**Mini wet blotting tank set that also runs the gels**

**Who and why**
- Teaching and research labs separate proteins in small gels, then transfer them to membranes. They want one compact set for both jobs.

**Use**
- Two gels at once, or one alone: 83 × 75 × 1 mm, to suit stocked membranes and papers. Also accept 0.75 and 1.5 mm gels.
- Ten samples a gel, 30 µl each, with at least 50 mm of gel below them.
- Blot two sandwiches of gel, membrane and papers, each about 2 mm thick, evenly over the whole gel.
- Buffer: at most 450 ml to run, 600 ml to blot.
- Tris-glycine with SDS; up to 20% methanol.

**Electrical and safety**
- Up to 200 V DC and 35 W, from a supply with 4 mm sockets.
- One hour's blotting from 4 °C keeps the buffer below 60 °C.
- Opening the set cuts the power before a hand can get in.
- A 12 mm test finger reaches nothing live.
- Nothing fitted the wrong way round may give a running cell.

**Handling**
- Opens with at most 40 N and leaves the gels in place.
- Whatever is pressed by hand takes 100 N.

**Size and mass**
- Footprint within 155 × 110 mm; height within 180 mm with leads stowed.
- Complete set at most 1 kg dry, for cheap parcel post.

**Business**
- 5,000 sets a year.
- Factory cost at most €140 a set.

**Maker**
- A moulder of laboratory plastics.
- Presses take tools with at most four side slides.
- Nobody in house can weld precious metals.

## Design

## What the brief asks of the cell

Running and blotting need different fields. Running passes current lengthwise through two upright gels, so the buffer at their tops must be sealed from the buffer at their feet. Blotting drives current sideways through a sandwich, so it needs wide electrodes and no seal.

The load cases are a 100 N thumb, the seal's push on the glass, and 35 W for an hour. That hour gives 126 kJ, so buffer volume limits the temperature.

## Choices that set the layout

| Question | Chosen | Alternative and why it loses |
|---|---|---|
| Two jobs | One tank and lid, two exchangeable cores | A second tank and lid add about 250 g; the 0.8 kg set would pass 1 kg |
| Pressing glass on the seal | Sliding wedge | A fixed-throw cam set for 1 mm gels must close 0.5 mm further on a 1.5 mm gel, but only 0.3 mm is left before glass meets core |
| Cutting power | Sockets in the lid, pins on the core | Leads plugged into the core stay live with the lid off |
| Blotting electrodes | Laced platinum wire | Platinised plates cover two faces of 88 × 75 mm and cost more |
| Blotting core | Two cemented halves | In one deep box, the wire grooves inside the side walls would be undercuts |

## Sealing two gels with one chamber

The running core has two hollow columns, a sill and a bridge. A plate pair closes each long side, and the space between them is the upper buffer chamber: 83 × 22.6 × 60 mm to the notch, about 0.11 l. For one gel, a spare pair with its flat plate inward closes the other side.

Each pair is a notched and a flat glass plate, 101 × 83 × 2 mm, with 1 mm glass spacers. Buffer reaches the gel through the notch, 75 mm above the plate's foot.

A U-shaped silicone gasket, 2.7 mm high, lies in a 2 mm groove. With the glass 0.3 mm off the core it is squeezed 0.4 mm, or 15%. The wedge slopes at 5°, so 1 mm down closes 0.09 mm. It seats 3 mm lower on a 0.75 mm gel and 6 mm higher on a 1.5 mm gel, still 4 mm under the lid. I estimate 55 N of gasket force and 35 N to seat the wedge.

The comb's teeth are 15.5 mm long, which leaves 59.5 mm of gel. A well holds 5.3 × 1 × 15.5 mm, about 80 µl.

## Carrying current without welding

All electrodes are 0.25 mm platinum wire, about 1.3 m or 1.4 g a set. Wire of 0.5 mm would need four times the platinum. One end is clamped between two washers under the terminal pin; the other is lashed round a web of the core. The running anode goes down outside the upper chamber in a PTFE sleeve. A vent in each column lets gas out from under the sill.

In the blotting core, four rows 17 mm apart cross each side wall, 78 mm wide.

## A lid that is also the switch

Both cores carry 4 mm pins 108 mm apart. The contact springs let go after 5.6 mm of lift, and the pins leave the sockets after 11.9 mm. The skirt overlaps the rim by 15 mm, so in a level lift the circuit parts first if the core stays down. The sockets lie 8 mm inside 6.6 mm mouths.

The springs hold harder than the running core's 3.2 N weight, so the lid would lift the gels. Each core therefore has two tabs that stand 7 mm above the lid, for the thumbs to hold down. One long slot would lie open between the blotting core's tabs, where a thin tool could touch live parts. So each tab has its own slot of 10 × 7 mm, with gaps of about 1.7 mm at most, and the running core's bridge lies 2 mm under the lid.

A 100 N thumb on the bridge gives 100 × 83 / 4 = 2,075 N·mm. Divided by 77 mm³ at a grip groove, that is 27 MPa, under half of polycarbonate's yield. On a tab of the running core it acts 2.9 mm off the middle of a 5.2 × 6 mm root: 290 N·mm, or 11 MPa, and 3 MPa of thrust.

## Making wrong assembly harmless

The front of tank and lid is set back in the middle. A reversed lid stands 15 mm high on its skirt and two fins, with the sockets 3 mm above the pins.

A tall rib in the tank enters an opening at each core's anode end. The cathode end is shut, so a reversed core stops at least 56 mm up at that end. Held level, its electrodes are above the normal fill.

Two like plates would let a cassette in either way round. The black plate therefore has a lower corner cut away, 2.7 mm wide, which passes a 24 mm stop in each track of the anode half. The cathode half has no stops. A reversed cassette stands about 19 mm up on its stop. Its fin, otherwise 5.5 mm under the lid, then holds the lid 13 mm high, and the pins are out of the sockets at 11.9 mm.

## Holding the sandwich

Two perforated plates, hinged by soft straps, close on posts that leave 7.2 mm. A 2 mm sandwich squeezes each 3 mm pad by 0.4 mm. A clip with a lifting fin holds the top. The cassette has 0.3 mm of play a side at the foot of its grooves, which widen upward.

## Pieces, materials and tools

At 5,000 sets a year moulds pay, and sharing them helps the cost aim. One mould serves both cassette plates, with an exchangeable insert for the black plate's cut corner, and one serves both lead bodies. Colour apart, the blotting halves differ only at the toe, formed by the end slide, and at the stops, formed by exchangeable tips on the track cores.

| Pieces | Material | Process | What it asks |
|---|---|---|---|
| Tank, lid | PC | Injection moulding | Draft, 3 mm walls |
| Running core | PC | Moulding, four slides | Columns cored from the ends, wedge guides open upward |
| Blotting halves | PC | Moulding with slides | Lacing grooves facing the draw |
| Wedges, combs, cassette plates, latches | PC | Two-plate moulds | Draft, edge gates |
| Hinge straps | TPE | Injection moulding | Parting through the studs |
| Lead bodies | PVC | Overmoulding | A groove in the socket to grip |
| Gaskets | Silicone | Compression moulding | Parting away from the lip |
| Plates, spacers | Soda-lime glass | Cut and ground | Rounded notch corners |
| Pins, sockets | Brass C360 | Turned, plated | Lead-ins, thread relief |
| Pads | Polyester felt | Die cutting | Rounded corners |
| Label | PET | Die cutting | Rounded corners |

Bought: platinum wire, PTFE sleeving, lantern springs, stainless M4 washers and nuts, M4 inserts, cable, tie, and supply plugs with sprung sleeves.

## Order of assembly

1. Stick the label on the tank.
2. Sleeve and lace the running core's wires, clamp them under the pins, fit the springs and press in the gaskets.
3. Bond spacers to the flat plates. Lower the plate pairs into the core, then add wedges and combs. Set the core in the tank.
4. Solder the leads to the sockets, overmould them and snap the bodies into the lid. Tie the leads and fit the lid.
5. Cement the blotting halves, fit the sleeves and inserts, then lace and clamp the wires.
6. Stack plates and pads, button on the straps and clip on the latches.

## Check against the brief

| Target | Verdict |
|---|---|
| Two gels or one; 0.75 to 1.5 mm | Met for two 1 mm gels or one with the dam; the clamp has room for the others, which need their own spacers and combs |
| Ten samples of 30 µl, 50 mm below | Met: about 80 µl, 59.5 mm |
| Two 2 mm sandwiches | Met: two cassettes, each with 7.2 mm for a 2 mm sandwich and two pads squeezed to 2.6 mm |
| Even transfer | To be tested: the wires span 78 × 51 mm and the plates' holes about 84 × 66 mm, under a gel of 83 × 75 mm. If its edges transfer less, wire rows and holes must reach further out |
| Buffer 450 / 600 ml | Running met at 400 ml; blotting estimated at 520 ml, to be tested |
| Buffers, 20% methanol | To be tested; stronger solvents craze PC |
| 200 V, 4 mm supply sockets | 4 mm plugs met, rated 600 V; insulation of the whole set to be tested for use at 200 V |
| Below 60 °C after an hour | To be tested: 126 kJ in 0.52 l gives 58 K, so 62 °C, if no heat escapes. Warming about 0.3 kg of wetted PC from 20 to 56 °C takes 13 kJ of it; the other 113 kJ gives 52 K, so 56 °C. There is no ice block; longer runs need an ice bath |
| Power cut before access | Met for a level lift with the core held down: 11.9 mm against 15 mm; a tilted lift to be tested. Missed without thumbs on the tabs, as the core rises live with the lid, and for a lid plugged onto a raised, reversed core. Sealed switches at both ends of the lid must each break both leads unless their end is fully seated on the tank; they add cost. Their room in the lid, their seals and their rating at 200 V DC are to be worked out |
| 12 mm finger | To be tested; the slots are 10 × 7 mm, with a tab in each. A wire thinner than 1.7 mm can still pass beside the blotting core's tabs |
| Wrong way round | Missed for supply plugs, which only their colours guard: a diode in one lead must block reversed current. The cell's highest current, a diode rated for it and an insulated place free of the lead's pull are to be worked out. Lid met, with its sockets 3 mm above the pins; reversed cassettes to be tested under a hard push, as the stop catches only about 1.1 mm of the corner at worst, and with the lid tilted, as the fin lies 10.5 mm to one side of the pins and about 6° uses up the 1.1 mm between 13 and 11.9 mm; reversed cores to be tested, tilted and at the highest fill |
| Opening at 40 N, gels stay | To be tested; estimate 9 to 32 N |
| 100 N by hand | To be tested. The bridge sees 27 MPa at mid-span, the running core's tabs about 14 MPa at the deck and the blotting core's about 2.5 MPa (550 N·mm on a 3.7 × 19 mm root); the bridge's legs, the walls behind the tabs, the lid, the wedge and the glass are not worked out |
| 155 × 110 × 180 mm | Met: 140 × 100 mm, about 160 mm over the tied leads |
| 1 kg dry | Met: 1.2 kg less 0.4 kg of buffer |
| €140 | Not costed; one tank, shared moulds and thin wire serve it. Pieces, bought parts, moulds and assembly are to be priced before release |
| Four slides, no precious-metal welding | Met: the running core takes the most, one slide at each end and each long side; the platinum is clamped and lashed |

The model doesn't have the lid switches and the diode yet.

Still open: the latch may need up to 40 N when loaded, which leaves nothing to spare. Its pull is to be measured, and its pips made lower if it passes 40 N.

A weak spot I accept: other makers' short plates do not fit.

design.py (build123d, millimetres) builds the pieces and their assembly, and ends with product, the parts list, where each made piece names the folder of its shop programs. Its other words: bodies: what moves as one, the first standing still; joins: how the copies of a body hold; joints: a tree, each at 0 in the pose drawn; after: joints that move first; holds_by: the pair that keeps a setting, or hand, or load; flexible: thin and springy; cables: drawn only; order: each copy with the way it comes from, and how far; show: about six seconds of the product at work; flexes: a piece that bends as the hinge; slings: cloth or cord fast to two bodies; bends: pressed aside as the other moves; in_place: wound, tied or threaded where it sits; yearly: how many are made in a year; spec: the ratings, loads, sizes and flows of such a product; fills: oil, gas, sand, potting or vacuum in a vessel, not drawn. Part 1 of 2:

FILE: design.py
"""Mini gel tank: the running core stands in the tank, the wet blotting set lies beside it.

Casting base and power supply are separate products. For one gel, the spare plate pair, flat plate inward, is the dam.
"""
import math

from build123d import *


WALL, DRAFT, FINE_DRAFT = 3, 1, 0.5
FOOTED = (Align.CENTER, Align.MIN)

# Tank and lid in plan: half width, lobes, set-back front, back corners, bow of the back, step
TANK_FOOT = (63.5, 34.5, 32.5, 31, 1, 40.5)
TANK_RIM = (65.5, 42.5, 34.5, 42.5, 6, 40.5)
LID_PLAN = (70, 47, 38.5, 47, 6, 36)
STEP_RUN, CORNER_R, STEP_R = 3, 5, 1.5
TANK_H, LID_H = 100, 18
LID_TOP = TANK_H + WALL
SLOT_L, SLOT_W = 10, 7  # one slot for each thumb tab
BOSS_D, BOSS_H = 16.5, 12
RIB_T, RIB_H, PLAY, RAMP_Z, RAMP_ANGLE = 2.2, 28, 0.7, 7, 25  # ribs whose ramps centre the cores
POLE_X, POLE_H = 52.5, 58  # a rib that passes only a core's anode end; a reversed core stops with its wires above the buffer
FIN_X, FIN_Y, FIN_L = 33, 34.5, 8  # fins that keep a reversed lid level on the rim, clear of the pins
LABEL_W, LABEL_H, LABEL_T, LABEL_R, LABEL_Z = 51, 10, 0.2, 0.5, 9

# Both cores share these
PIN_X, DECK_Z, FOOT_Y, PIN_HOLE = 54, 87, 24, 4.5
TAB_X, TAB_W, TAB_TOP = 35, 9, 107  # thumb tabs, which stand through the lid's slots
WIRE_D, WIRE_HOLE, HOOK = 0.25, 1.2, 3  # platinum wire, clamped between two washers
LASH_TURNS, LASH_PITCH, BEND_R = 2, 0.35, 0.4  # its far end is lashed round a web of the core
WASHER_T, WAVE_T, NUT_H = 0.8, 0.5, 3.2
WIRE_Z = DECK_Z + WASHER_T + WIRE_D / 2
PIN_Z = 2 * WASHER_T + WIRE_D

# Running core
CORE_X, CHAMBER_X, FACE_Y = 58.5, 41.5, 11
CHANNEL_Y, SILL_Z, SILL_TOP, VENT_W = 7, 7, 19, 10
GUIDE_X, GUIDE_H = 48, 59
SEAT_X, LEDGE_Z, WEDGE_ANGLE = 51, 4, 5
MOUTH, MOUTH_H = 2.5, 4  # lead-in for the glass
SLOPE = math.tan(math.radians(WEDGE_ANGLE))
BRIDGE_TOP, BRIDGE_W, BRIDGE_T, GRIP_PITCH, GRIP_COUNT = 95, 6, 4.5, 5.5, 12  # the bridge lies under the lid
LEG_FOOT, GUSSET_H, WEB_H = 45, 7, 12
BAR_Z, BAR_W, BAR_H, CATHODE_X = 61, 4, 8, 38  # carries the cathode
ANODE_X, ANODE_Z, SLEEVE_D, SLEEVE_L = 46.5, 4, 1.5, 78.5
SEAL_X, SEAL_Z, SEAL_TOP = 45, 13, 85
SEAL_W, SEAL_LIP, SEAL_H, GROOVE_DEPTH = 3.2, 0.5, 2.7, 2  # 30 Shore A
BEAD, BEAD_Y = 0.3, 0.6  # a bead on each side grips the groove

# Gel plates, wedge frame and comb
GLASS_W, GLASS_H, GLASS_T, NOTCH_R = 101, 83, 2, 3
GEL_W, GEL_H, GEL_T = 83, 75, 1
SPACER_W = (GLASS_W - GEL_W) / 2
GLASS_Y = FACE_Y + 0.3  # the plates lie on the gasket, clear of the core
PACK_Y = GLASS_Y + 2 * GLASS_T + GEL_T
FRAME_Z, FRAME_H, BEAM_H = 12, 75, 10
DOT_X, DOT_Z = 39, 6
TEETH, TOOTH_PITCH, TOOTH_GAP, TOOTH_L = 10, 7.5, 2.2, 15.5
COMB_W, COMB_T, SPINE_T = 82, GEL_T - 0.02, 2.2  # gauged against the spacers
COMB_H, COMB_Z = 33, LEDGE_Z + GEL_H - TOOTH_L

# Terminals: 4 mm plug and socket, 19 deep
PLUG_D, PLUG_L, NECK_D, NOSE_D, NOSE_L = 4, 19, 3.9, 2.4, 1.2
HEX_AF, HEX_H, COLLAR_D, PIN_TIP = 7, 3, 5, 25
WAIST_D, WAIST_Z, WAIST_L, LANTERN_D, LANTERN_T = 3.3, 12.5, 10, 4.3, 0.2
STEM_D, STEM_PITCH, STEM_L, RELIEF_D, RELIEF_L = 4, 0.7, 10, 3, 1.5
SOCKET_D, SOCKET_L, SOCKET_Z, BORE_L, TAIL_L = 6, 22, -10, 19.6, 5  # the socket lets go of the spring while the tabs still stand above the lid
LEAD_IN, KEY_D, KEY_Z, KEY_W, CUP_D, CUP_L = 0.6, 5.2, 6, 2, 1.5, 4  # the conductor is soldered in the cup
SHANK_D, FLANGE_D, FLANGE_H, GRIP_TOP, LEAD_TOP, CABLE_D = 8.8, 16, 3, 21, 31, 4
SHROUD = 3  # the shank reaches under the lid and keeps a finger off the socket
SHANK_BARB = 0.6  # soft PVC, 90 Shore A; it catches under the lid
SUPPLY_D, SUPPLY_L = 10, 30

# The leads, tied in a hank on the lid, each from its lead body to its supply plug
TIE_AT, TIE_W, TIE_H = (3, -6, 124.5), 30, 25
BLACK_HANK = [(-48, 0, 155), (-37, -2, 158), (-23, -6, 152), (-8, -12, 138), (4, -14, 132), (18, -13, 130), (28, -8, 135), (19, -3, 138),
              (4, -4, 134.5), (-15, -3, 134), (-32, -1, 136), (-45, 5, 137), (-36, 11, 133), (-12, 8, 133), (8, 8, 141), (23, 8, 145), (33, 3, 136),
              (24, -6, 126), (4, -11, 126), (-30, -13, 127), (-45, -14, 124), (-53, -18, 117), (-47, -23, 113), (-37, -21, 119), (-20, -19, 122),
              (4, -19, 122), (26, -15, 123), (39, -6, 128), (32, 2, 121), (4, -2, 119), (-25, -4, 118), (-44, -9, 114), (-43, -14, 108)]
RED_HANK = [(48, 0, 154), (36, 0, 156), (21, -3, 151), (8, -8, 139), (-5, -9, 132), (-25, -8, 133), (-43, -10, 130), (-51, -13, 124),
            (-49, -19, 118), (-39, -17, 124), (-20, -17, 127), (4, -17, 126.5), (26, -11, 124), (40, -2, 123), (30, 3, 116), (4, -11, 114),
            (-20, -22, 108), (-37, -28, 107), (-26, -24, 114), (2, -18, 117), (25, -18, 117), (41, -12, 120), (46, -3, 128), (39, 4, 134), (28, 3, 130)]

# Blotting core: a red and a black half, alike but for the toe and the stops; it takes the running core's place in the tank
BLOT_X, EAR_X, EAR_H = 54, 61.5, 11
SCOOP_X, SCOOP_H, ARCH_H = 39, 11, 9
END_X, LAND_X, TRACK_X, TRACK_Y, TRACK_W, TRACK_Z = 49.5, 44, 46.5, 10.5, 15.8, 3.5
TOE_W, TOE_Z = 24, 1  # toes as long as the running core
INSERT_D, INSERT_L, WELL_D = 5, 8, 11  # the terminal's thread lies in a blind well, dry at any buffer level
PEG_X, PEG_D, PEG_ZS = 47, 3, (22, 64)
LACE_X, LACE_TOP, LACE_PITCH, DIMPLE_D = 39, 70, 17, 9
LACE_ZS = [LACE_TOP - row * LACE_PITCH for row in range(4)]
LACE_DEPTH, LASH_H = 0.8, 2.5  # the wire lies in grooves, out of the cassettes' way
FEED_X, FEED_Y, FEED_R = 50, -4, 1
TAB_T, TAB_ROOT, SEAT_D = 4.4, 48.5, 10
STOP_W, STOP_H = 4.8, 24  # a reversed cassette stands on these and holds the lid off the pins

# Blotting cassette
PLATE_W, PLATE_H, PLATE_T, NOTCH_W, NOTCH_H = 92, 82, 4, 48, 5
HOLE_D, HOLE_PITCH, HOLE_GRID, GRID_Y = 8.5, (12.5, 11.5), (7, 6), 41
PAD_W, PAD_H, PAD_T, PAD_R, PAD_SQUEEZE = 88, 75, 3, 2, 0.4
SANDWICH = 2
GAP = SANDWICH + 2 * (PAD_T - PAD_SQUEEZE)
STACK = GAP + 2 * PLATE_T
POST_X, POST_Y, POST_D, DOWEL_D, DOWEL_L = 28, 78.5, 4.5, 2.6, 1.5
STUD_X, STUD_Y, STUD_D, STRAP_W, STRAP_T, STRAP_LOOP = 30, 5, 4, 9, 1, 0.5
BARB, BARB_ROOM = 0.5, 1.3  # 90 Shore A
LATCH_W, LATCH_T, LATCH_REACH, LIFT_H = 44, 1.6, 7, 11  # a spring clip, with a fin to lift the cassette by
PIP_D, PIP_TOP, PIP_H = 2.6, 1, 0.3  # a pip in each jaw clicks into the plate's top middle hole
WINDOW_W, WINDOW_H = 3.6, 1.5  # the mould reaches each pip through the latch's back
PIP_Y = GRID_Y + (HOLE_GRID[1] - 1) * HOLE_PITCH[1] / 2 + (HOLE_D - PIP_D) / 2 - (PLATE_H - NOTCH_H)
BLOT_AT, BENCH_AT = (-200, 25, 0), (-170, -65, LATCH_T)


def plan(half, lobe, front, back, bow, step, inset=0):
    """Two lobes at the front, the middle set back, a bowed back: the lid fits one way only."""
    right = [(step, -front), (step + STEP_RUN, -lobe), (half, -lobe), (half, back)]
    with BuildSketch() as outline:
        with BuildLine():
            Polyline(*[(-x, y) for x, y in right[::-1]], *right)
            ThreePointArc((half, back), (0, back + bow), (-half, back))
        make_face()
        fillet([v for v in outline.vertices() if abs(v.X) > step + 1], CORNER_R)
        fillet([v for v in outline.vertices() if math.isclose(abs(v.X), step)], STEP_R)
        if inset:
            offset(amount=-inset)
    return outline.sketch


def tank_body(inset=0):
    with BuildPart() as body:
        loft([plan(*TANK_FOOT, inset), Pos(Z=TANK_H) * plan(*TANK_RIM, inset)], ruled=True)
    return body.part


def make_tank():
    with BuildPart() as room:
        add(tank_body(WALL))
        split(bisect_by=Plane.XY.offset(WALL))
        fillet(room.edges().group_by(Axis.Z)[0], 1)
    with BuildPart() as tank:
        add(tank_body())
        fillet(tank.edges().group_by(Axis.Z)[0], 2)
        add(room.part, mode=Mode.SUBTRACT)
        # Centring ribs and polarity rib
        with BuildPart():
            with BuildSketch(Plane.XY.offset(WALL - 1)):
                with GridLocations(2 * SEAT_X, 2 * (FOOT_Y + 10), 2, 2):
                    Rectangle(RIB_T, 20)
                with GridLocations(2 * (CORE_X + 5), 2 * (FACE_Y - 2), 2, 2):
                    Rectangle(10, RIB_T)
            extrude(amount=RIB_H, taper=DRAFT)
            with BuildSketch(Plane.XY.offset(RAMP_Z)) as seat:
                Rectangle(2 * (CORE_X + PLAY), 2 * (FOOT_Y + PLAY))
            extrude(amount=RIB_H, taper=-RAMP_ANGLE, mode=Mode.SUBTRACT)
            extrude(seat.sketch, -RAMP_Z, taper=DRAFT, mode=Mode.SUBTRACT)
            with BuildSketch(Plane.XY.offset(WALL - 1)):
                with Locations((POLE_X + 10, 0)):
                    Rectangle(20, RIB_T + 0.2)
            extrude(amount=POLE_H, taper=FINE_DRAFT)
            add(tank_body(WALL / 2), mode=Mode.INTERSECT)
    return tank.part


def make_label():
    with BuildPart() as label:
        with BuildSketch():
            RectangleRounded(LABEL_W, LABEL_H, LABEL_R)
        extrude(amount=LABEL_T)
    return label.part


def make_lid():
    with BuildPart() as room:
        extrude(plan(*LID_PLAN, WALL), LID_H - WALL, taper=DRAFT)
        fillet(room.edges().group_by(Axis.Z)[-1], 0.6)
    with BuildPart() as lid:
        extrude(plan(*LID_PLAN), LID_H, taper=DRAFT)
        fillet(lid.edges().group_by(Axis.Z)[-1], 2)
        add(room.part, mode=Mode.SUBTRACT)
        with BuildSketch(Plane.XY.offset(LID_H - WALL)):
            with Locations((-FIN_X, FIN_Y), (FIN_X, FIN_Y)):
                Rectangle(0.6 * WALL, FIN_L)
        extrude(amount=WALL - LID_H, taper=DRAFT)
        with BuildSketch(Plane.XY.offset(LID_H)):
            with GridLocations(2 * PIN_X, 0, 2, 1):
                Circle(BOSS_D / 2)
        extrude(amount=BOSS_H, taper=DRAFT)
        fillet(lid.edges(Select.LAST).filter_by(GeomType.CIRCLE).group_by(Axis.Z)[0], 1)
        with BuildSketch(Plane.XY.offset(LID_H - WALL)):
            with GridLocations(2 * TAB_X + TAB_W, 0, 2, 1):
                RectangleRounded(SLOT_L, SLOT_W, 1)
        extrude(amount=WALL + 1, mode=Mode.SUBTRACT)
        with BuildSketch(Plane.XY.offset(LID_H - WALL - SHROUD)):
            with GridLocations(2 * PIN_X, 0, 2, 1):
                Circle(SHANK_D / 2 + 0.04)
        extrude(amount=SHROUD + WALL + BOSS_H, taper=-DRAFT, mode=Mode.SUBTRACT)
    return lid.part


def make_socket():
    r, bore, tail = SOCKET_D / 2, PLUG_D / 2, SOCKET_L + TAIL_L
    with BuildPart() as socket:
        with BuildSketch(Plane.XZ) as section:
            Polygon((bore + LEAD_IN, 0), (r, 0), (r, SOCKET_L), (CABLE_D / 2, SOCKET_L), (CABLE_D / 2, tail), (CUP_D / 2, tail),
                    (CUP_D / 2, tail - CUP_L), (0, tail - CUP_L - 0.45), (0, BORE_L + 1.2), (bore, BORE_L), (bore, LEAD_IN), align=None)
            fillet(section.vertices().sort_by_distance((CABLE_D / 2, SOCKET_L))[0], 0.4)
            with Locations((KEY_D / 2, KEY_Z)):
                Rectangle(1, KEY_W, align=Align.MIN, mode=Mode.SUBTRACT)
        revolve(axis=Axis.Z)
    return socket.part


def make_lead_body():
    shank, flange, end, shoulder = SHANK_D / 2, FLANGE_D / 2, -(BOSS_H + WALL + SHROUD), SOCKET_Z + SOCKET_L
    catch, rings = end + SHROUD - 0.1, [(r, GRIP_TOP + 1.2 + 3.2 * k) for k, r in enumerate((5, 4.7, 4.2))]
    lean = math.tan(math.radians(DRAFT))
    with BuildPart() as body:
        with BuildSketch(Plane.XZ) as section:
            Polygon((3.3, end), (shank, end), (shank + SHANK_BARB, catch - 0.6), (shank + SHANK_BARB, catch), (shank + SHROUD * lean, catch),
                    (shank - end * lean, 0), (flange, 0.05), (flange, FLANGE_H - 0.2),
                    (5.7, FLANGE_H), (5, GRIP_TOP), (3.4, GRIP_TOP + 0.2), (3.2, LEAD_TOP), (CABLE_D / 2, LEAD_TOP), (CABLE_D / 2, shoulder),
                    (KEY_D / 2, shoulder), (KEY_D / 2, SOCKET_Z + 1), (SOCKET_D / 2, SOCKET_Z), align=None)
            fillet(section.vertices().group_by(Axis.X)[-1].sort_by(Axis.Y)[-1], 0.8)
            # Strain-relief rings
            for r, z in rings:
                with Locations((CABLE_D / 2 + 0.5, z)):
                    RectangleRounded(r - CABLE_D / 2 - 0.5, 2, 0.5, align=Align.MIN)
        revolve(axis=Axis.Z)
        # Webs between the rings, each pair across the last
        for k, (r, z) in enumerate(rings):
            with Locations((0, 0, z - 0.6)):
                Box(1.6, 2 * r - 0.6, 2.4, rotation=(0, 0, 90 * (k + 1)))
        with Locations((0, 0, LEAD_TOP)):
            Hole(CABLE_D / 2, LEAD_TOP - shoulder)
        add(Pos(Z=SOCKET_Z) * make_socket(), mode=Mode.SUBTRACT)
    return body.part


def make_pin():
    neck, waist, stem = NECK_D / 2, WAIST_D / 2, STEM_D / 2
    with BuildPart() as pin:
        with BuildSketch(Plane.XZ):
            Polygon((0, -STEM_L), (stem - 0.5, -STEM_L), (stem, 0.5 - STEM_L), (stem, -RELIEF_L), (RELIEF_D / 2, -RELIEF_L), (RELIEF_D / 2, 0),
                    (COLLAR_D / 2, 0), (COLLAR_D / 2, PIN_TIP - PLUG_L), (neck, PIN_TIP - PLUG_L), (neck, WAIST_Z), (waist, WAIST_Z),
                    (waist, WAIST_Z + WAIST_L), (neck, WAIST_Z + WAIST_L + 1), (neck, PIN_TIP - NOSE_L), (NOSE_D / 2, PIN_TIP), (0, PIN_TIP), align=None)
        revolve(axis=Axis.Z)
        with BuildSketch():
            RegularPolygon(HEX_AF / 2, 6, major_radius=False)
        extrude(amount=HEX_H)
    return pin.part


def make_lantern():
    """The split spring cage of a 4 mm plug; the socket presses its leaves in."""
    end, crown, length = WAIST_D / 2, LANTERN_D / 2 - LANTERN_T, WAIST_L - 0.2
    inside = [(end, 0), (end, 1), (crown, length / 2), (end, length - 1), (end, length)]
    with BuildPart() as lantern:
        with BuildSketch(Plane.XZ):
            Polygon(*[(r + LANTERN_T, z) for r, z in inside], *inside[::-1], align=None)
        revolve(axis=Axis.Z)
        with Locations((0, 0, length / 2)):
            with PolarLocations(end, 6):
                Box(2, 0.5, length - 2, mode=Mode.SUBTRACT)
            with Locations((end, 0)):
                Box(2, 0.3, length, mode=Mode.SUBTRACT)
    return lantern.part


def make_washer(thickness):
    """ISO 7089 M4, or DIN 137 M4 drawn tight."""
    with BuildPart() as washer:
        with BuildSketch():
            Circle(4.5)
            Circle(2.15, mode=Mode.SUBTRACT)
        extrude(amount=thickness)
    return washer.part


def make_nut():
    """ISO 4032 M4."""
    with BuildPart() as nut:
        with BuildSketch():
            RegularPolygon(HEX_AF / 2, 6, major_radius=False, rotation=30)
            Circle(STEM_D / 2, mode=Mode.SUBTRACT)
        extrude(amount=NUT_H)
    return nut.part


def make_insert():
    """Heat-set insert M4."""
    with BuildPart() as insert:
        Cylinder(INSERT_D / 2, INSERT_L, align=(Align.CENTER, Align.CENTER, Align.MAX))
        Hole(STEM_D / 2)
    return insert.part


def seal_path(y):
    with BuildLine() as path:
        FilletPolyline((-SEAL_X, y, SEAL_TOP), (-SEAL_X, y, SEAL_Z), (SEAL_X, y, SEAL_Z), (SEAL_X, y, SEAL_TOP), radius=4)
    return path.wire()


def make_gasket():
    bead = SEAL_W / 2 + BEAD
    side = [(1, 0), (bead, BEAD_Y), (bead, BEAD_Y + 0.25), (0.6, BEAD_Y + 0.5), (SEAL_LIP / 2, SEAL_H)]
    with BuildPart() as gasket:
        with BuildSketch(Plane(origin=(-SEAL_X, 0, SEAL_TOP))):
            Polygon(*side, *[(-x, y) for x, y in side[::-1]], align=None)
        sweep(path=seal_path(0))
    return gasket.part


def guide_y(z):
    """The sloping face that a wedge bears on."""
    return FOOT_Y - WALL + z * SLOPE


def wedge_pocket():
    """The room for one edge of a plate pair and its wedge; it opens upward."""
    lean, top = math.tan(math.radians(FINE_DRAFT)), DECK_Z + 1
    with BuildPart() as pocket:
        for z, flare in ((LEDGE_Z, 0), (GUIDE_H - MOUTH_H, 0), (GUIDE_H, MOUTH)):
            with BuildSketch(Plane.XY.offset(z)):
                grown = (z - LEDGE_Z) * lean
                with Locations((GUIDE_X, FACE_Y - grown)):
                    Rectangle(SEAT_X - GUIDE_X + grown + flare, guide_y(z) - FACE_Y + grown, align=Align.MIN)
        loft(ruled=True)
        with BuildSketch(Plane.YZ.offset(GUIDE_X)):
            Polygon((FACE_Y - (GUIDE_H - LEDGE_Z) * lean, GUIDE_H), (guide_y(GUIDE_H), GUIDE_H), (guide_y(top), top), (FACE_Y - (top - LEDGE_Z) * lean, top), align=None)
        extrude(amount=CORE_X - GUIDE_X)
    return pocket.part


def end_pockets():
    """Column and wedge guides are cored out from the end."""
    with BuildPart() as pockets:
        with BuildSketch(Plane.YZ.offset(CORE_X)):
            Rectangle(2 * CHANNEL_Y, 2 * (DECK_Z - WALL))
        extrude(amount=CHAMBER_X + WALL - CORE_X, taper=FINE_DRAFT)
        with BuildSketch(Plane.YZ.offset(CORE_X)):
            Polygon((FACE_Y - 1, WALL), (guide_y(WALL), WALL), (guide_y(GUIDE_H - WALL), GUIDE_H - WALL), (FACE_Y - 1, GUIDE_H - WALL), align=None)
        extrude(amount=SEAT_X + WALL - CORE_X, taper=DRAFT)
        mirror(about=Plane.XZ)
    return pockets.part


def sill_hollow():
    """The sill is cored out from below."""
    with BuildPart() as hollow:
        with BuildSketch():
            Rectangle(2 * CHAMBER_X + 1, 2 * CHANNEL_Y)
        extrude(amount=SILL_TOP - WALL, taper=FINE_DRAFT)
    return hollow.part


def make_core():
    guide_top = guide_y(GUIDE_H) + WALL
    with BuildPart() as core:
        # One quarter: column, sill and wedge guide
        Box(CORE_X, FACE_Y, DECK_Z, align=Align.MIN)
        with BuildSketch(Plane.XZ):
            with Locations((0, SILL_TOP)):
                RectangleRounded(2 * CHAMBER_X, DECK_Z, 1.5, align=FOOTED)
            Rectangle(2 * CHAMBER_X, 2 * SILL_Z)
        extrude(amount=-FACE_Y, taper=-DRAFT, mode=Mode.SUBTRACT)
        with BuildSketch(Plane.YZ.offset(GUIDE_X)):
            Polygon((0, 0), (FOOT_Y, 0), (guide_top, GUIDE_H), (0, GUIDE_H), align=None)
        extrude(amount=CORE_X - GUIDE_X)
        add(wedge_pocket(), mode=Mode.SUBTRACT)
        add([end_pockets(), sill_hollow()], mode=Mode.SUBTRACT)
        # Bridge with its thumb tabs, and cathode bar
        with BuildSketch(Plane.XZ) as bridge:
            Polygon((0, BRIDGE_TOP), (0, BRIDGE_TOP - BRIDGE_T), (CHAMBER_X - 3, BRIDGE_TOP - BRIDGE_T), (CHAMBER_X + 1, DECK_Z - GUSSET_H),
                    (CHAMBER_X + 1, DECK_Z), (LEG_FOOT, DECK_Z), (TAB_X + TAB_W, BRIDGE_TOP), (TAB_X + TAB_W, TAB_TOP),
                    (TAB_X, TAB_TOP), (TAB_X, BRIDGE_TOP), align=None)
            fillet(bridge.vertices().group_by(Axis.Y)[-1], 1)
            mirror(about=Plane.YZ)
        extrude(amount=-BRIDGE_W / 2)
        with Locations((0, 0, BRIDGE_TOP - WEB_H)):
            Box(CHAMBER_X + 1, WALL / 2, WEB_H - 1, align=Align.MIN)
        with Locations((0, 0, BAR_Z - BAR_H / 2)):
            Box(CHAMBER_X + 1, BAR_W / 2, BAR_H, align=Align.MIN)
        split(bisect_by=Plane.YZ)
        mirror(about=Plane.YZ)
        with Locations((0, BRIDGE_W / 2, BRIDGE_TOP)):
            with GridLocations(GRIP_PITCH, 0, GRIP_COUNT, 1):
                Box(2, 2, 2 * BRIDGE_T, mode=Mode.SUBTRACT)
        # Gasket groove
        with BuildSketch(Plane(origin=(-SEAL_X, FACE_Y, SEAL_TOP))):
            Rectangle(SEAL_W, 2 * GROOVE_DEPTH)
        sweep(path=seal_path(FACE_Y), mode=Mode.SUBTRACT)
        mirror(about=Plane.XZ)
        # Terminal and wire holes
        with Locations((-PIN_X, 0, DECK_Z), (PIN_X, 0, DECK_Z)):
            Hole(PIN_HOLE / 2, WALL + 1)
        with Locations((ANODE_X, 0, DECK_Z)):
            Hole(WIRE_HOLE / 2, WALL + 1)
        with Locations((0, 0, ANODE_Z)):
            Cylinder(WIRE_HOLE / 2, 2 * CORE_X, rotation=(0, 90, 0), mode=Mode.SUBTRACT)
        with Locations((-CATHODE_X, 0, BAR_Z), (CATHODE_X, 0, BAR_Z)):
            Cylinder(WIRE_HOLE / 2, BAR_W, rotation=(90, 0, 0), mode=Mode.SUBTRACT)
        # Air and the anode's gas leave the sill through a vent in each column
        with BuildSketch(Plane.YZ):
            with Locations((0, SILL_Z)):
                Rectangle(VENT_W, SILL_TOP - WALL - SILL_Z, align=FOOTED)
        extrude(amount=CORE_X, both=True, mode=Mode.SUBTRACT)
        # A floor shuts the cathode's column to the tank's polarity rib
        with BuildSketch(Plane.XZ):
            Polygon((-CORE_X, 0), (-CHAMBER_X - 2, 0), (-CHAMBER_X - 2, WALL), (-CORE_X, WALL - 0.3), align=None)
        extrude(amount=CHANNEL_Y + 1, both=True)
    return core.part


def wire(*points, bends=BEND_R, d=WIRE_D, bore=0):
    with BuildPart() as run:
        with BuildLine() as path:
            FilletPolyline(*points, radius=bends)
        with BuildSketch(Plane(origin=path.wire() @ 0, z_dir=path.wire() % 0)):
            Circle(d / 2)
            if bore:
                Circle(bore / 2, mode=Mode.SUBTRACT)
        sweep(path=path.wire())
    return run.part


def lashing(start, through, across, aside):
    """Through a hole and round the web beside it."""
    corners = [Vector(through), Vector(through) + across, Vector(across), Vector()]
    return [Vector(start) + corners[k % 4] + Vector(aside) * LASH_PITCH * ((k + 2) // 4) for k in range(-1, 4 * LASH_TURNS)]


def hook(side):
    """The wire's end, bent round the terminal's stem."""
    return [(side * (PIN_X + dx * HOOK), dy * HOOK, WIRE_Z) for dx, dy in ((-1, -1), (1, -1), (1, 1), (-1, 1))]


def make_cathode():
    x, y, face = 0.4 - CHAMBER_X, BRIDGE_W / 2 + 2, (BAR_W + WIRE_D) / 2
    laced = [(x, y, BAR_Z), (-CATHODE_X, y, BAR_Z), (-CATHODE_X, -face, BAR_Z)]
    return wire(*hook(-1), (x - 5, y, WIRE_Z), (x, y, WIRE_Z), *laced,
                *lashing((CATHODE_X, -face, BAR_Z), (0, 2 * face, 0), (0, 0, BAR_H / 2 + BEND_R), (1, 0, 0)))


def make_anode():
    return wire(*hook(1), (ANODE_X, 0, WIRE_Z), (ANODE_X, 0, ANODE_Z),
                *lashing((-CHAMBER_X - WIRE_D / 2, 0, ANODE_Z), (-WALL, 0, 0), (0, 0, SILL_Z - ANODE_Z + BEND_R), (0, 1, 0))[1:])


def feed_path():
    """From a blot terminal over the deck's edge to the first lacing hole."""
    outer = -FOOT_Y - SLEEVE_D / 2
    return [Vector(FEED_X, FEED_Y, WIRE_Z), Vector(FEED_X, outer, WIRE_Z), Vector(FEED_X, outer, DECK_Z - 1.5), Vector(LACE_X, outer, LACE_TOP)]


def make_blot_wire():
    outer, inner = -FOOT_Y - SLEEVE_D / 2, WALL - FOOT_Y - LACE_DEPTH + WIRE_D / 2
    edge = feed_path()[1:3]
    points = [*hook(1), (FEED_X, 0, WIRE_Z), *edge]
    for row, z in enumerate(LACE_ZS):
        x = LACE_X * (-1) ** row
        points += [(x, outer, z), (x, inner, z), (-x, inner, z), (-x, outer, z)]
    points[-2:] = lashing(points[-2], (0, LACE_DEPTH + WIRE_D - WALL, 0), (0, 0, -LASH_H), (1, 0, 0))
    return wire(*points, bends=[FEED_R if Vector(p) in edge else BEND_R for p in points[1:-1]])


def make_feed_sleeve():
    *run, hole = feed_path()
    return wire(*run, hole + (run[-1] - hole).normalized(), bends=FEED_R, d=SLEEVE_D, bore=2 * WIRE_D)


def make_sleeve(length):
    with BuildPart() as sleeve:
        with BuildSketch():
            Circle(SLEEVE_D / 2)
            Circle(WIRE_D, mode=Mode.SUBTRACT)
        extrude(amount=length)
    return sleeve.part


def make_notched_plate():
    with BuildPart() as plate:
        with BuildSketch():
            Rectangle(GLASS_W, GLASS_H, align=FOOTED)
            with Locations((0, GEL_H)):
                RectangleRounded(GEL_W, GLASS_H, NOTCH_R, align=FOOTED, mode=Mode.SUBTRACT)
        extrude(amount=GLASS_T)
    return plate.part


def make_flat_plate():
    with BuildPart() as plate:
        Box(GLASS_W, GLASS_H, GLASS_T, align=(*FOOTED, Align.MIN))
    return plate.part


def make_spacer():
    with BuildPart() as spacer:
        Box(SPACER_W, GLASS_H, GEL_T, align=(*FOOTED, Align.MIN))
    return spacer.part


def make_wedge_frame():
    low, high = (guide_y(FRAME_Z + z) - PACK_Y for z in (0, FRAME_H))
    with BuildPart() as frame:
        with BuildSketch():
            RectangleRounded(GLASS_W, FRAME_H, 1, align=FOOTED)
        extrude(amount=high, taper=FINE_DRAFT)
        with BuildSketch(Plane.XY.offset(WALL)):
            with Locations((0, FRAME_H / 2)):
                RectangleRounded(GLASS_W - 2 * WALL, FRAME_H - 2 * WALL, 1)
        extrude(amount=high, taper=-FINE_DRAFT, mode=Mode.SUBTRACT)
        fillet(frame.edges().filter_by_position(Axis.Z, WALL - 0.1, WALL + 0.1), 0.8)
        with BuildSketch():
            with Locations((0, BEAM_H)):
                RectangleRounded(GEL_W, FRAME_H - 2 * BEAM_H, 2, align=FOOTED)
        extrude(amount=WALL, mode=Mode.SUBTRACT)
        with Locations((-DOT_X, DOT_Z, WALL), (DOT_X, DOT_Z, WALL)):
            Cylinder(1.5, 2)
        # The rim's sloping edge is the wedge
        split(bisect_by=Plane(origin=(0, 0, low), z_dir=(0, -SLOPE, 1)), keep=Keep.BOTTOM)
    return frame.part


def make_comb():
    with BuildPart() as comb:
        with BuildSketch():
            RectangleRounded(COMB_W, COMB_H, 1, align=FOOTED)
            with GridLocations(TOOTH_PITCH, 0, TEETH + 1, 1):
                Rectangle(TOOTH_GAP, 2 * TOOTH_L, mode=Mode.SUBTRACT)
        extrude(amount=COMB_T)
        # The spine's shoulder, at the roots of the teeth, rests in the plate's notch
        with BuildSketch():
            with Locations((0, TOOTH_L)):
                Rectangle(GEL_W - 2 * NOTCH_R, COMB_H - TOOTH_L, align=FOOTED)
        extrude(amount=SPINE_T)
    return comb.part


def cassette_tracks():
    """Two grooves that widen upward."""
    with BuildPart() as tracks:
        with BuildSketch(Plane.XY.offset(TRACK_Z)):
            with Locations((TRACK_X, -TRACK_Y), (TRACK_X, TRACK_Y)):
                Rectangle(TRACK_X - TAB_X + 2, TRACK_W, align=(Align.MAX, Align.CENTER))
        extrude(amount=TAB_TOP + 20, taper=-FINE_DRAFT)
    return tracks.part


def make_cathode_half():
    inner = Plane.XZ.offset(FOOT_Y - WALL)
    with BuildPart() as half:
        # Side wall, with ears, finger scoop and an arch for the buffer
        with BuildSketch(inner):
            Rectangle(2 * BLOT_X, DECK_Z, align=FOOTED)
            with Locations((0, DECK_Z - EAR_H)):
                Rectangle(2 * EAR_X, EAR_H, align=FOOTED)
            with Locations((0, DECK_Z - SCOOP_H)):
                RectangleRounded(2 * SCOOP_X, 3 * SCOOP_H, SCOOP_H - 1, align=FOOTED, mode=Mode.SUBTRACT)
            RectangleRounded(2 * SCOOP_X, 2 * ARCH_H, ARCH_H - 1, mode=Mode.SUBTRACT)
        extrude(amount=WALL)
        # End wall with its foot and deck
        with BuildSketch(inner):
            Polygon((SCOOP_X, 0), (END_X, 0), (END_X, DECK_Z - WALL), (EAR_X, DECK_Z - WALL), (EAR_X, DECK_Z), (LAND_X, DECK_Z),
                    (LAND_X, TRACK_Z + 1), (SCOOP_X, TRACK_Z + 1), align=None)
        extrude(amount=-2 * (FOOT_Y - WALL), taper=FINE_DRAFT)
        with Locations((PIN_X, 0, DECK_Z - 0.5)):
            Cylinder(SEAT_D / 2, 1)
        # The terminal's well and the toe
        with BuildSketch(Plane.YZ.offset(END_X - 1)):
            with Locations((0, DECK_Z - EAR_H)):
                RectangleRounded(WELL_D, EAR_H - 0.5, 2, align=FOOTED)
        extrude(amount=PIN_X + WELL_D / 2 - END_X + 1, taper=DRAFT)
        with BuildSketch(Plane.YZ.offset(END_X - 1)):
            with Locations((0, TOE_Z)):
                Rectangle(TOE_W, WALL, align=FOOTED)
        extrude(amount=CORE_X - END_X + 1, taper=DRAFT)
        # Thumb tab, which stands through the lid's slot; its gusset lies between the cassettes
        with BuildSketch(Plane.XZ):
            Polygon((LAND_X + 1, DECK_Z - SCOOP_H), (TAB_ROOT, DECK_Z - 1), (TAB_ROOT, DECK_Z + 4), (TAB_X + TAB_W, DECK_Z + 9),
                    (TAB_X + TAB_W, TAB_TOP), (TAB_X, TAB_TOP), (TAB_X, DECK_Z), align=None)
        extrude(amount=TAB_T / 2, both=True)
        add(cassette_tracks(), mode=Mode.SUBTRACT)
        with Locations((PIN_X, 0, DECK_Z)):
            Hole(INSERT_D / 2, INSERT_L + 1)
        # Pegs for the other half, holes for its pegs, lacing holes
        with BuildSketch(Plane.XZ.offset(WALL - FOOT_Y)):
            with Locations(*[(PEG_X, z) for z in PEG_ZS]):
                Circle(PEG_D / 2)
        extrude(amount=-WALL)
        with Locations(Plane.XZ.offset(FOOT_Y)):
            with Locations(*[(-PEG_X, z) for z in PEG_ZS]):
                Hole(PEG_D / 2 + 0.05, WALL)
            with Locations(*[(x, z) for x in (-LACE_X, LACE_X) for z in LACE_ZS]):
                CounterSinkHole(WIRE_HOLE / 2, DIMPLE_D / 2, WALL, 140)
            with Locations((LACE_X, LACE_ZS[-1] - LASH_H)):
                Hole(WIRE_HOLE / 2 + LASH_PITCH, WALL)
        with BuildSketch(inner):
            with Locations(*[(0, z) for z in LACE_ZS]):
                SlotCenterToCenter(2 * LACE_X, 2 * WIRE_HOLE)
            with Locations((LACE_X, LACE_ZS[-1] - LASH_H / 2)):
                SlotCenterToCenter(LASH_H, 2 * WIRE_HOLE, rotation=90)
        extrude(amount=LACE_DEPTH, mode=Mode.SUBTRACT)
    return half.part


def make_anode_half():
    with BuildPart() as half:
        add(make_cathode_half())
        # Stops in its tracks, which pass only the black plate's cut corner
        with BuildSketch(Plane.XY.offset(TRACK_Z - 1)):
            with Locations((LAND_X, GAP / 2 + 0.6 - TRACK_Y), (LAND_X, GAP / 2 + 0.6 + TRACK_Y)):
                Rectangle(WALL + 1, STOP_W, align=Align.MIN)
        extrude(amount=STOP_H + 1, taper=FINE_DRAFT)
        # Its toe is forked to pass the tank's polarity rib
        with BuildSketch(Plane.YZ.offset(CORE_X)):
            Rectangle(2 * CHANNEL_Y, 4 * WALL)
        extrude(amount=END_X - CORE_X, taper=DRAFT, mode=Mode.SUBTRACT)
    return half.part


def make_cassette_plate():
    with BuildPart() as plate:
        with BuildSketch() as outline:
            Rectangle(PLATE_W, PLATE_H, align=FOOTED)
            chamfer(outline.vertices().group_by(Axis.Y)[0], 4)
            with Locations((0, 0), (0, PLATE_H)):
                RectangleRounded(NOTCH_W, 2 * NOTCH_H, 2, mode=Mode.SUBTRACT)
        extrude(amount=PLATE_T, taper=FINE_DRAFT)
        with Locations((0, GRID_Y, PLATE_T / 2)):
            with GridLocations(*HOLE_PITCH, *HOLE_GRID):
                Cone(HOLE_D / 2, HOLE_D / 2 + 0.1, PLATE_T, mode=Mode.SUBTRACT)
        with Locations((-STUD_X, STUD_Y, PLATE_T), (STUD_X, STUD_Y, PLATE_T)):
            CounterBoreHole(STUD_D / 2, STUD_D / 2 + 0.8, BARB_ROOM)
        # A post sets the gap, and its dowel enters the other plate
        with BuildSketch(Plane.XY.offset(PLATE_T)):
            with Locations((POST_X, POST_Y)):
                Circle(POST_D / 2)
        extrude(amount=GAP, taper=FINE_DRAFT)
        with Locations((POST_X, POST_Y, PLATE_T + GAP + DOWEL_L / 2)):
            Cone(DOWEL_D / 2, DOWEL_D / 2 - 0.5, DOWEL_L)
        with Locations((-POST_X, POST_Y, PLATE_T)):
            Hole(DOWEL_D / 2 + 0.2)
    return plate.part


def make_black_cassette_plate():
    with BuildPart() as plate:
        add(make_cassette_plate())
        # One lower corner is cut away to pass the anode half's stops
        with Locations((LAND_X - PLAY, 0, 0)):
            Box(PLATE_W, 2 * (STOP_H + PLAY), 3 * PLATE_T, align=(Align.MIN, Align.CENTER, Align.CENTER), mode=Mode.SUBTRACT)
    return plate.part


def make_pad():
    with BuildPart() as pad:
        with BuildSketch():
            RectangleRounded(PAD_W, PAD_H, PAD_R)
        extrude(amount=PAD_T)
    return pad.part


def make_strap():
    stud, barb, tip = STUD_D / 2 - 0.05, BARB_ROOM - PLATE_T - 0.1, 0.2 - PLATE_T
    with BuildPart() as strap:
        with BuildSketch(Plane.YZ):
            with Locations((-STRAP_LOOP - STRAP_T, 0)):
                RectangleRounded(PLATE_H, STACK + 2 * STRAP_T, STRAP_LOOP + STRAP_T, align=(Align.MIN, Align.CENTER))
            with Locations((-STRAP_LOOP, 0)):
                RectangleRounded(PLATE_H, STACK, STRAP_LOOP, align=(Align.MIN, Align.CENTER), mode=Mode.SUBTRACT)
            with Locations((2 * STUD_Y, 0)):
                Rectangle(PLATE_H, 2 * STACK, align=(Align.MIN, Align.CENTER), mode=Mode.SUBTRACT)
        extrude(amount=STRAP_W / 2, both=True, taper=FINE_DRAFT)
        # Headed studs, whose slit barbs snap into the plates
        with BuildSketch(Plane.YZ.shift_origin((0, STUD_Y, STACK / 2))):
            Polygon((0, LATCH_T), (0, tip), (stud - 0.4, tip), (stud + BARB, barb), (stud, barb), (stud, 0.5),
                    (stud + 2, 0.5), (stud + 1.5, LATCH_T - 0.4), (stud, LATCH_T), align=None)
        revolve(axis=Axis((0, STUD_Y, 0), (0, 0, 1)))
        with Locations((0, STUD_Y, (STACK - PLATE_T) / 2)):
            Box(STRAP_W, 1, PLATE_T - 0.4, mode=Mode.SUBTRACT)
        mirror(about=Plane.XY)
    return strap.part


def make_latch():
    gap = STACK / 2
    with BuildPart() as latch:
        with BuildSketch(Plane.YZ) as section:
            Polygon((0, 0), (0, gap), (1.2 - LATCH_REACH, gap + 0.06), (-LATCH_REACH, gap + 0.8), (-LATCH_REACH, gap + LATCH_T),
                    (LATCH_T, gap + LATCH_T - 0.1), (LATCH_T, LATCH_T / 2), (LIFT_H, LATCH_T / 2 - 0.1), (LIFT_H, 0), align=None)
            fillet(section.vertices().sort_by_distance((LATCH_T, gap + LATCH_T))[0], 1.5)
        extrude(amount=LATCH_W / 2, both=True)
        with BuildSketch(Plane.XZ.offset(LATCH_REACH)):
            Rectangle(LATCH_W, 2 * STACK)
        extrude(amount=-LATCH_REACH - LIFT_H, taper=DRAFT, mode=Mode.INTERSECT)
        with BuildSketch(Plane.YZ.shift_origin((0, PIP_Y, gap))):
            Polygon((0, -PIP_H), (PIP_TOP / 2, -PIP_H), (PIP_D / 2, 0), (PIP_D / 2, 1), (0, 1), align=None)
        revolve(axis=Axis((0, PIP_Y, 0), (0, 0, 1)))
        with Locations((0, 0, gap)):
            Box(WINDOW_W, LATCH_T, WINDOW_H, align=(*FOOTED, Align.MAX), mode=Mode.SUBTRACT)
        mirror(about=Plane.XY)
    return latch.part


def make_supply_plug():
    with BuildPart() as plug:
        Cylinder(SUPPLY_D / 2 - 0.7, SUPPLY_L, align=(Align.CENTER, Align.CENTER, Align.MIN))
        with Locations(*[(0, 0, 2 + 2.5 * k) for k in range(5)]):
            Cylinder(SUPPLY_D / 2, 1.5)
        with Locations((0, 0, SUPPLY_L)):
            Cylinder(SUPPLY_D / 2, SUPPLY_L / 2, align=(Align.CENTER, Align.CENTER, Align.MAX))
    return plug.part


def make_supply_pin():
    with BuildPart() as pin:
        Cylinder(PLUG_D / 2, PLUG_L, align=(Align.CENTER, Align.CENTER, Align.MIN))
        fillet(pin.edges().sort_by(Axis.Z)[-1], 1.5)
    return pin.part


def make_tie():
    with BuildPart() as tie:
        with BuildSketch(Plane.YZ):
            RectangleRounded(TIE_W + 2, TIE_H + 2, 11)
            RectangleRounded(TIE_W, TIE_H, 10, mode=Mode.SUBTRACT)
        extrude(amount=2, both=True)
        with BuildLine() as tail:
            Spline((0, TIE_W / 2 + 0.5, 0), (-8, TIE_W / 2 + 5, 5), (-20, TIE_W / 2 + 5, 12), (-29, TIE_W / 2 + 3, 20))
        with BuildSketch(Plane(origin=tail.wire() @ 0, z_dir=tail.wire() % 0)):
            Circle(1)
        sweep(path=tail.wire())
    return tie.part


def lead(side, hank, finish):
    """From the socket's solder cup, through the hank, to the supply plug."""
    start = (side * PIN_X, 0, LID_TOP + BOSS_H + SOCKET_Z + SOCKET_L + TAIL_L)
    points = [start, (side * PIN_X, 0, LID_TOP + BOSS_H + LEAD_TOP), *hank]
    ways = [(0, 0, 1), (0, 0, 1), *((Vector(b) - Vector(a)).normalized() for a, b in zip(points[1:], points[3:])), (-side, 0, 0)]
    return {"d": CABLE_D, "finish": finish, "through": [["lid", list(p), list(w)] for p, w in zip(points, ways)]}

if __name__ == "__main__":
    pin, washer, nut, socket, lead_body = make_pin(), make_washer(WASHER_T), make_nut(), make_socket(), make_lead_body()
    lantern, plate, supply_plug, supply_pin = make_lantern(), make_cassette_plate(), make_supply_plug(), make_supply_pin()
    core, blot = Pos(Z=WALL), Pos(BLOT_AT)
    sides = [core * Rot(Z=180), core]
    upright = Rot(90, 0, 0)
    halves = [blot, blot * Rot(Z=180)]
    terminals = [at * Pos(x, 0, DECK_Z) for at in (core, blot) for x in (-PIN_X, PIN_X)]
    bosses = [Pos(x, 0, LID_TOP + BOSS_H) for x in (-PIN_X, PIN_X)]
    plugs = [Pos(BLACK_HANK[-1]) * Rot(Y=90), Pos(RED_HANK[-1]) * Rot(Y=-90)]
    cassettes = [Pos(BENCH_AT) * Rot(Z=90) * Pos(Z=STACK / 2), blot * Pos(0, TRACK_Y, TRACK_Z) * upright]
    front_lean = math.atan((TANK_RIM[2] - TANK_FOOT[2]) / TANK_H)
    label = Pos(0, -TANK_FOOT[2], 0) * Rot(90 + math.degrees(front_lean), 0, 0) * Pos(Y=LABEL_Z)
    assembly = Compound(children=[
        Location() * make_tank(),  # Tank-1
        label * make_label(),  # Label-1
        Pos(Z=LID_TOP - LID_H) * make_lid(),  # Lid-1
        bosses[0] * lead_body,  # Black lead body-1
        bosses[1] * lead_body,  # Red lead body-1
        *[at * Pos(Z=SOCKET_Z) * socket for at in bosses],  # Socket
        plugs[0] * supply_plug,  # Black plug-1
        plugs[0] * Pos(Z=SUPPLY_L) * supply_pin,  # Black plug pin-1
        plugs[1] * supply_plug,  # Red plug-1
        plugs[1] * Pos(Z=SUPPLY_L) * supply_pin,  # Red plug pin-1
        Pos(TIE_AT) * make_tie(),  # Cable tie-1
        core * make_core(),  # Running core-1
        *[at * Pos(Z=PIN_Z) * pin for at in terminals],  # Banana pin
        *[at * Pos(Z=PIN_Z + WAIST_Z) * lantern for at in terminals],  # Lantern spring
        *[at * Pos(Z=z) * washer for z, count in ((0, 4), (PIN_Z - WASHER_T, 4), (-WALL - WASHER_T, 2)) for at in terminals[:count]],  # Washer
        *[at * Pos(Z=-WALL - WASHER_T - WAVE_T) * make_washer(WAVE_T) for at in terminals[:2]],  # Wave washer
        *[at * Pos(Z=-WALL - WASHER_T - WAVE_T - NUT_H) * nut for at in terminals[:2]],  # Nut
        *[at * make_insert() for at in terminals[2:]],  # Insert
        core * make_cathode(),  # Cathode wire-1
        core * make_anode(),  # Anode wire-1
        core * Pos(ANODE_X, 0, ANODE_Z + 1) * make_sleeve(SLEEVE_L),  # Anode sleeve-1
        *[at * Pos(Y=FACE_Y - GROOVE_DEPTH) * make_gasket() for at in sides],  # Gasket
        *[at * Pos(0, GLASS_Y + GLASS_T, LEDGE_Z) * upright * make_notched_plate() for at in sides],  # Notched plate
        *[at * Pos(0, PACK_Y, LEDGE_Z) * upright * make_flat_plate() for at in sides],  # Flat plate
        *[at * Pos(k * (GEL_W + SPACER_W) / 2, PACK_Y - GLASS_T, LEDGE_Z) * upright * make_spacer() for at in sides for k in (-1, 1)],  # Spacer
        *[at * Pos(0, PACK_Y, FRAME_Z) * Rot(Z=180) * upright * make_wedge_frame() for at in sides],  # Wedge frame
        *[at * Pos(0, GLASS_Y + GLASS_T + (GEL_T + COMB_T) / 2, COMB_Z) * upright * make_comb() for at in sides],  # Comb
        halves[0] * make_anode_half(),  # Anode half-1
        halves[1] * make_cathode_half(),  # Cathode half-1
        *[at * make_blot_wire() for at in halves],  # Blot wire
        *[at * make_feed_sleeve() for at in halves],  # Feed sleeve
        *[at * Pos(-LACE_X * (-1) ** k, -FOOT_Y - SLEEVE_D / 2, z + 1) * make_sleeve(LACE_PITCH - 2) for at in halves for k, z in enumerate(LACE_ZS[1:])],  # Lace sleeve
        *[at * Pos(Z=-STACK / 2) * make_black_cassette_plate() for at in cassettes],  # Black cassette plate
        *[at * Pos(Z=STACK / 2) * Rot(Y=180) * plate for at in cassettes],  # Clear cassette plate
        *[at * Pos(0, PAD_H / 2, z - GAP / 2) * make_pad() for at in cassettes for z in (0, PAD_T)],  # Fibre pad
        *[at * Pos(X=x) * make_strap() for at in cassettes for x in (-STUD_X, STUD_X)],  # Hinge strap
        *[at * Pos(Y=PLATE_H - NOTCH_H) * make_latch() for at in cassettes],  # Latch
    ])


def made(folder, material, finish, **more):
    return {"folder": folder, "material": material, "finish": finish, **more}


def copies(name, *numbers):
    return [f"{name}-{n}" for n in numbers]


def lift(name, on, travel, axis=(0, 0, 1), at=(0, 0, DECK_Z), **more):
    """What is drawn out by hand and taken away."""
    return {"name": name, "type": "slide", "on": on, "moves": name, "at": at, "axis": axis, "range": [0, travel], "loose": True, **more}


def put(names, way=(0, 0, 1), travel=110):
    return {"put": names, "from": way, "travel": travel}


def terminal_steps(wires, *n):
    """Washer, wire, washer, pin and its spring."""
    return [put(copies("Washer", *n), travel=30), {"put": wires, "in_place": "threaded"}, put(copies("Washer", *(k + 4 for k in n)), travel=30),
            put(copies("Banana pin", *n), travel=40), put(copies("Lantern spring", *n), travel=20)]


def cassette_steps(n, out, up):
    """out: from the hinge to the latch; up: from the black plate to the clear one."""
    out, up = Vector(out), Vector(up)
    return [{"put": [f"Black cassette plate-{n}"]}, *(put([pad], up, 20) for pad in copies("Fibre pad", 2 * n - 1, 2 * n)),
            put([f"Clear cassette plate-{n}"], up, 20), put(copies("Hinge strap", 2 * n - 1, 2 * n), -out, 20), put([f"Latch-{n}"], out, 15)]


def act(name, joint, grip, at, hold, by, curve):
    return {"act": name, "joint": joint, "from": curve[0][0], "to": curve[-1][0], "grip": grip, "at": at, "hold": hold, "by": by, "curve": curve, "source": "worked"}


LID_AWAY = 250
CONTACTS = [[f"Lantern spring-{n}", f"Socket-{n}"] for n in (1, 2)]
WEDGED = [["Gasket-1", "Notched plate-1"], ["Wedge frame-1", "Running core-1"], ["Wedge frame-1", "Flat plate-1"]]
LATCH_PULL = [[0, 0], [0.8, 13], [1.5, 5], [4.5, 5], [6, 0.1], [12, 0.1]]  # empty; a sandwich adds up to 25 N
CLIPPED = {n: [[f"Latch-{n}", f"{colour} cassette plate-{n}"] for colour in ("Black", "Clear")] for n in (1, 2)}
LIFT_Y = PLATE_H - NOTCH_H + LIFT_H - 3
LIFT_GRIP = Vector(BLOT_AT) + (0, TRACK_Y, TRACK_Z + LIFT_Y)
WEDGE_GRIP = (0, -PACK_Y - 8, WALL + FRAME_Z + FRAME_H)
FACES = {1: "front", 2: "back"}
PLATES = {n: [f"Notched plate-{n}", f"Flat plate-{n}", *copies("Spacer", 2 * n - 1, 2 * n)] for n in FACES}
PLATINUM = {"bought": "platinum wire 0.25", "material": "platinum", "finish": "chrome"}
SUPPLY_PLUG = "4 mm banana plug with sprung sleeve 600 V"
STAINLESS = {"material": "stainless steel 316", "finish": "stainless steel"}
SLEEVE = {"bought": "PTFE sleeving 0.5 x 1.5", "material": "PTFE", "finish": "white plastic"}
HINGE_AT = Vector(BENCH_AT) + Vector(STRAP_LOOP, 0, STACK / 2)

product = {
    "name": "Mini gel and wet blotting tank",
    "yearly": 5000,
    "pieces": {
        "Tank": made("tank", "PC", "clear"),
        "Label": made("label", "PET", "white plastic"),
        "Lid": made("lid", "PC", "clear #00a0f0 plastic"),
        "Black lead body": made("lead_body", "PVC", "black plastic"),
        "Red lead body": made("lead_body", "PVC", "#e8363c plastic"),
        "Socket": made("socket", "brass C360", "nickel"),
        "Black plug": {"bought": f"{SUPPLY_PLUG}, black", "material": "PVC", "finish": "black plastic"},
        "Black plug pin": {"bought": f"{SUPPLY_PLUG}, black", "material": "brass", "finish": "nickel"},
        "Red plug": {"bought": f"{SUPPLY_PLUG}, red", "material": "PVC", "finish": "#e8363c plastic"},
        "Red plug pin": {"bought": f"{SUPPLY_PLUG}, red", "material": "brass", "finish": "nickel"},
        "Cable tie": {"bought": "twist tie 4 x 140", "material": "PVC", "finish": "black plastic", "flexible": True},
        "Running core": made("core", "PC", "#eeeae4 plastic"),
        "Banana pin": made("pin", "brass C360", "gold", threads=[{"male": True, "d": STEM_D, "pitch": STEM_PITCH, "from": [0, 0, -STEM_L], "to": [0, 0, -RELIEF_L]}]),
        "Lantern spring": {"bought": "lantern contact spring for 4 mm plugs", "material": "beryllium copper", "finish": "gold", "flexible": True},
        "Washer": {"bought": "ISO7089 M4", **STAINLESS}, "Wave washer": {"bought": "DIN137 M4", **STAINLESS}, "Nut": {"bought": "ISO4032 M4", **STAINLESS},
        "Insert": {"bought": "INSERT M4x8"},
        "Cathode wire": PLATINUM, "Anode wire": PLATINUM, "Blot wire": PLATINUM,
        "Anode sleeve": SLEEVE, "Lace sleeve": SLEEVE, "Feed sleeve": SLEEVE,
        "Gasket": made("gasket", "silicone", "#f4f4f0 plastic"),
        "Notched plate": made("notched_plate", "soda-lime glass", "clear"),
        "Flat plate": made("flat_plate", "soda-lime glass", "clear"),
        "Spacer": made("spacer", "soda-lime glass", "clear"),
        "Wedge frame": made("wedge_frame", "PC", "clear"),
        "Comb": made("comb", "PC", "#1250d0 plastic"),
        "Anode half": made("anode_half", "PC", "#c8281e plastic"),
        "Cathode half": made("cathode_half", "PC", "black plastic"),
        "Black cassette plate": made("black_cassette_plate", "PC", "black plastic"),
        "Clear cassette plate": made("cassette_plate", "PC", "clear"),
        "Fibre pad": made("pad", "felt", "white felt"),  # open polyester fleece that gives 13% under 5 kPa
        "Hinge strap": made("strap", "TPE", "white plastic", flexible=True),
        "Latch": made("latch", "PC", "clear", flexible=True),
    },
    "bodies": {
        "tank": ["Tank-1", "Label-1"],
        "lid": ["Lid-1", "Black lead body-1", "Red lead body-1", "Socket-1", "Socket-2", "Black plug-1", "Black plug pin-1", "Red plug-1", "Red plug pin-1", "Cable tie-1"],
        "core": ["Running core-1", "Cathode wire-1", "Anode wire-1", "Anode sleeve-1", *copies("Washer", 1, 2, 5, 6, 9, 10),
                 *(f"{name}-{n}" for name in ("Banana pin", "Lantern spring", "Wave washer", "Nut", "Gasket") for n in (1, 2))],
        **{f"{face} plates": PLATES[n][:1] for n, face in FACES.items()},
        **{f"{face} flat plate": PLATES[n][1:] for n, face in FACES.items()},
        **{f"{face} wedge": [f"Wedge frame-{n}"] for n, face in FACES.items()},
        **{f"{face} comb": [f"Comb-{n}"] for n, face in FACES.items()},
        "cassette": ["Black cassette plate-2", "Clear cassette plate-2", "Hinge strap-3", "Hinge strap-4"],
        "bench cassette": ["Black cassette plate-1", "Hinge strap-1", "Hinge strap-2", "Fibre pad-1", "Fibre pad-2"],
        "leaf": ["Clear cassette plate-1"],
        **{f"latch {n}": [f"Latch-{n}"] for n in (1, 2)},
        **{f"pad {n}": [f"Fibre pad-{n}"] for n in (3, 4)},
    },
    "joins": [
        ["Label-1", "Tank-1", "glue"],
        ["Black lead body-1", "Socket-1", "overmould"], ["Red lead body-1", "Socket-2", "overmould"],
        ["Black lead body-1", "Lid-1", "snap"], ["Red lead body-1", "Lid-1", "snap"],
        *([f"Gasket-{n}", "Running core-1", "press"] for n in FACES),
        *([spacer, f"Flat plate-{n}", "glue"] for n in FACES for spacer in PLATES[n][2:]),
        *([f"Lantern spring-{n}", f"Banana pin-{n}", "snap"] for n in (1, 2, 3, 4)),
        ["Anode half-1", "Cathode half-1", "glue"],
        ["Insert-1", "Cathode half-1", "press"], ["Insert-2", "Anode half-1", "press"],
        ["Cathode wire-1", "Running core-1", "tie"], ["Anode wire-1", "Running core-1", "tie"],
        ["Blot wire-1", "Anode half-1", "tie"], ["Blot wire-2", "Cathode half-1", "tie"],
        ["Cable tie-1", "Red plug-1", "tie"],
        ["Fibre pad-1", "Black cassette plate-1", "rests"], ["Fibre pad-2", "Fibre pad-1", "rests"],
        *([strap, f"{colour} cassette plate-{n}", "snap"] for n in (1, 2) for strap in copies("Hinge strap", 2 * n - 1, 2 * n) for colour in ("Black", "Clear")),
    ],
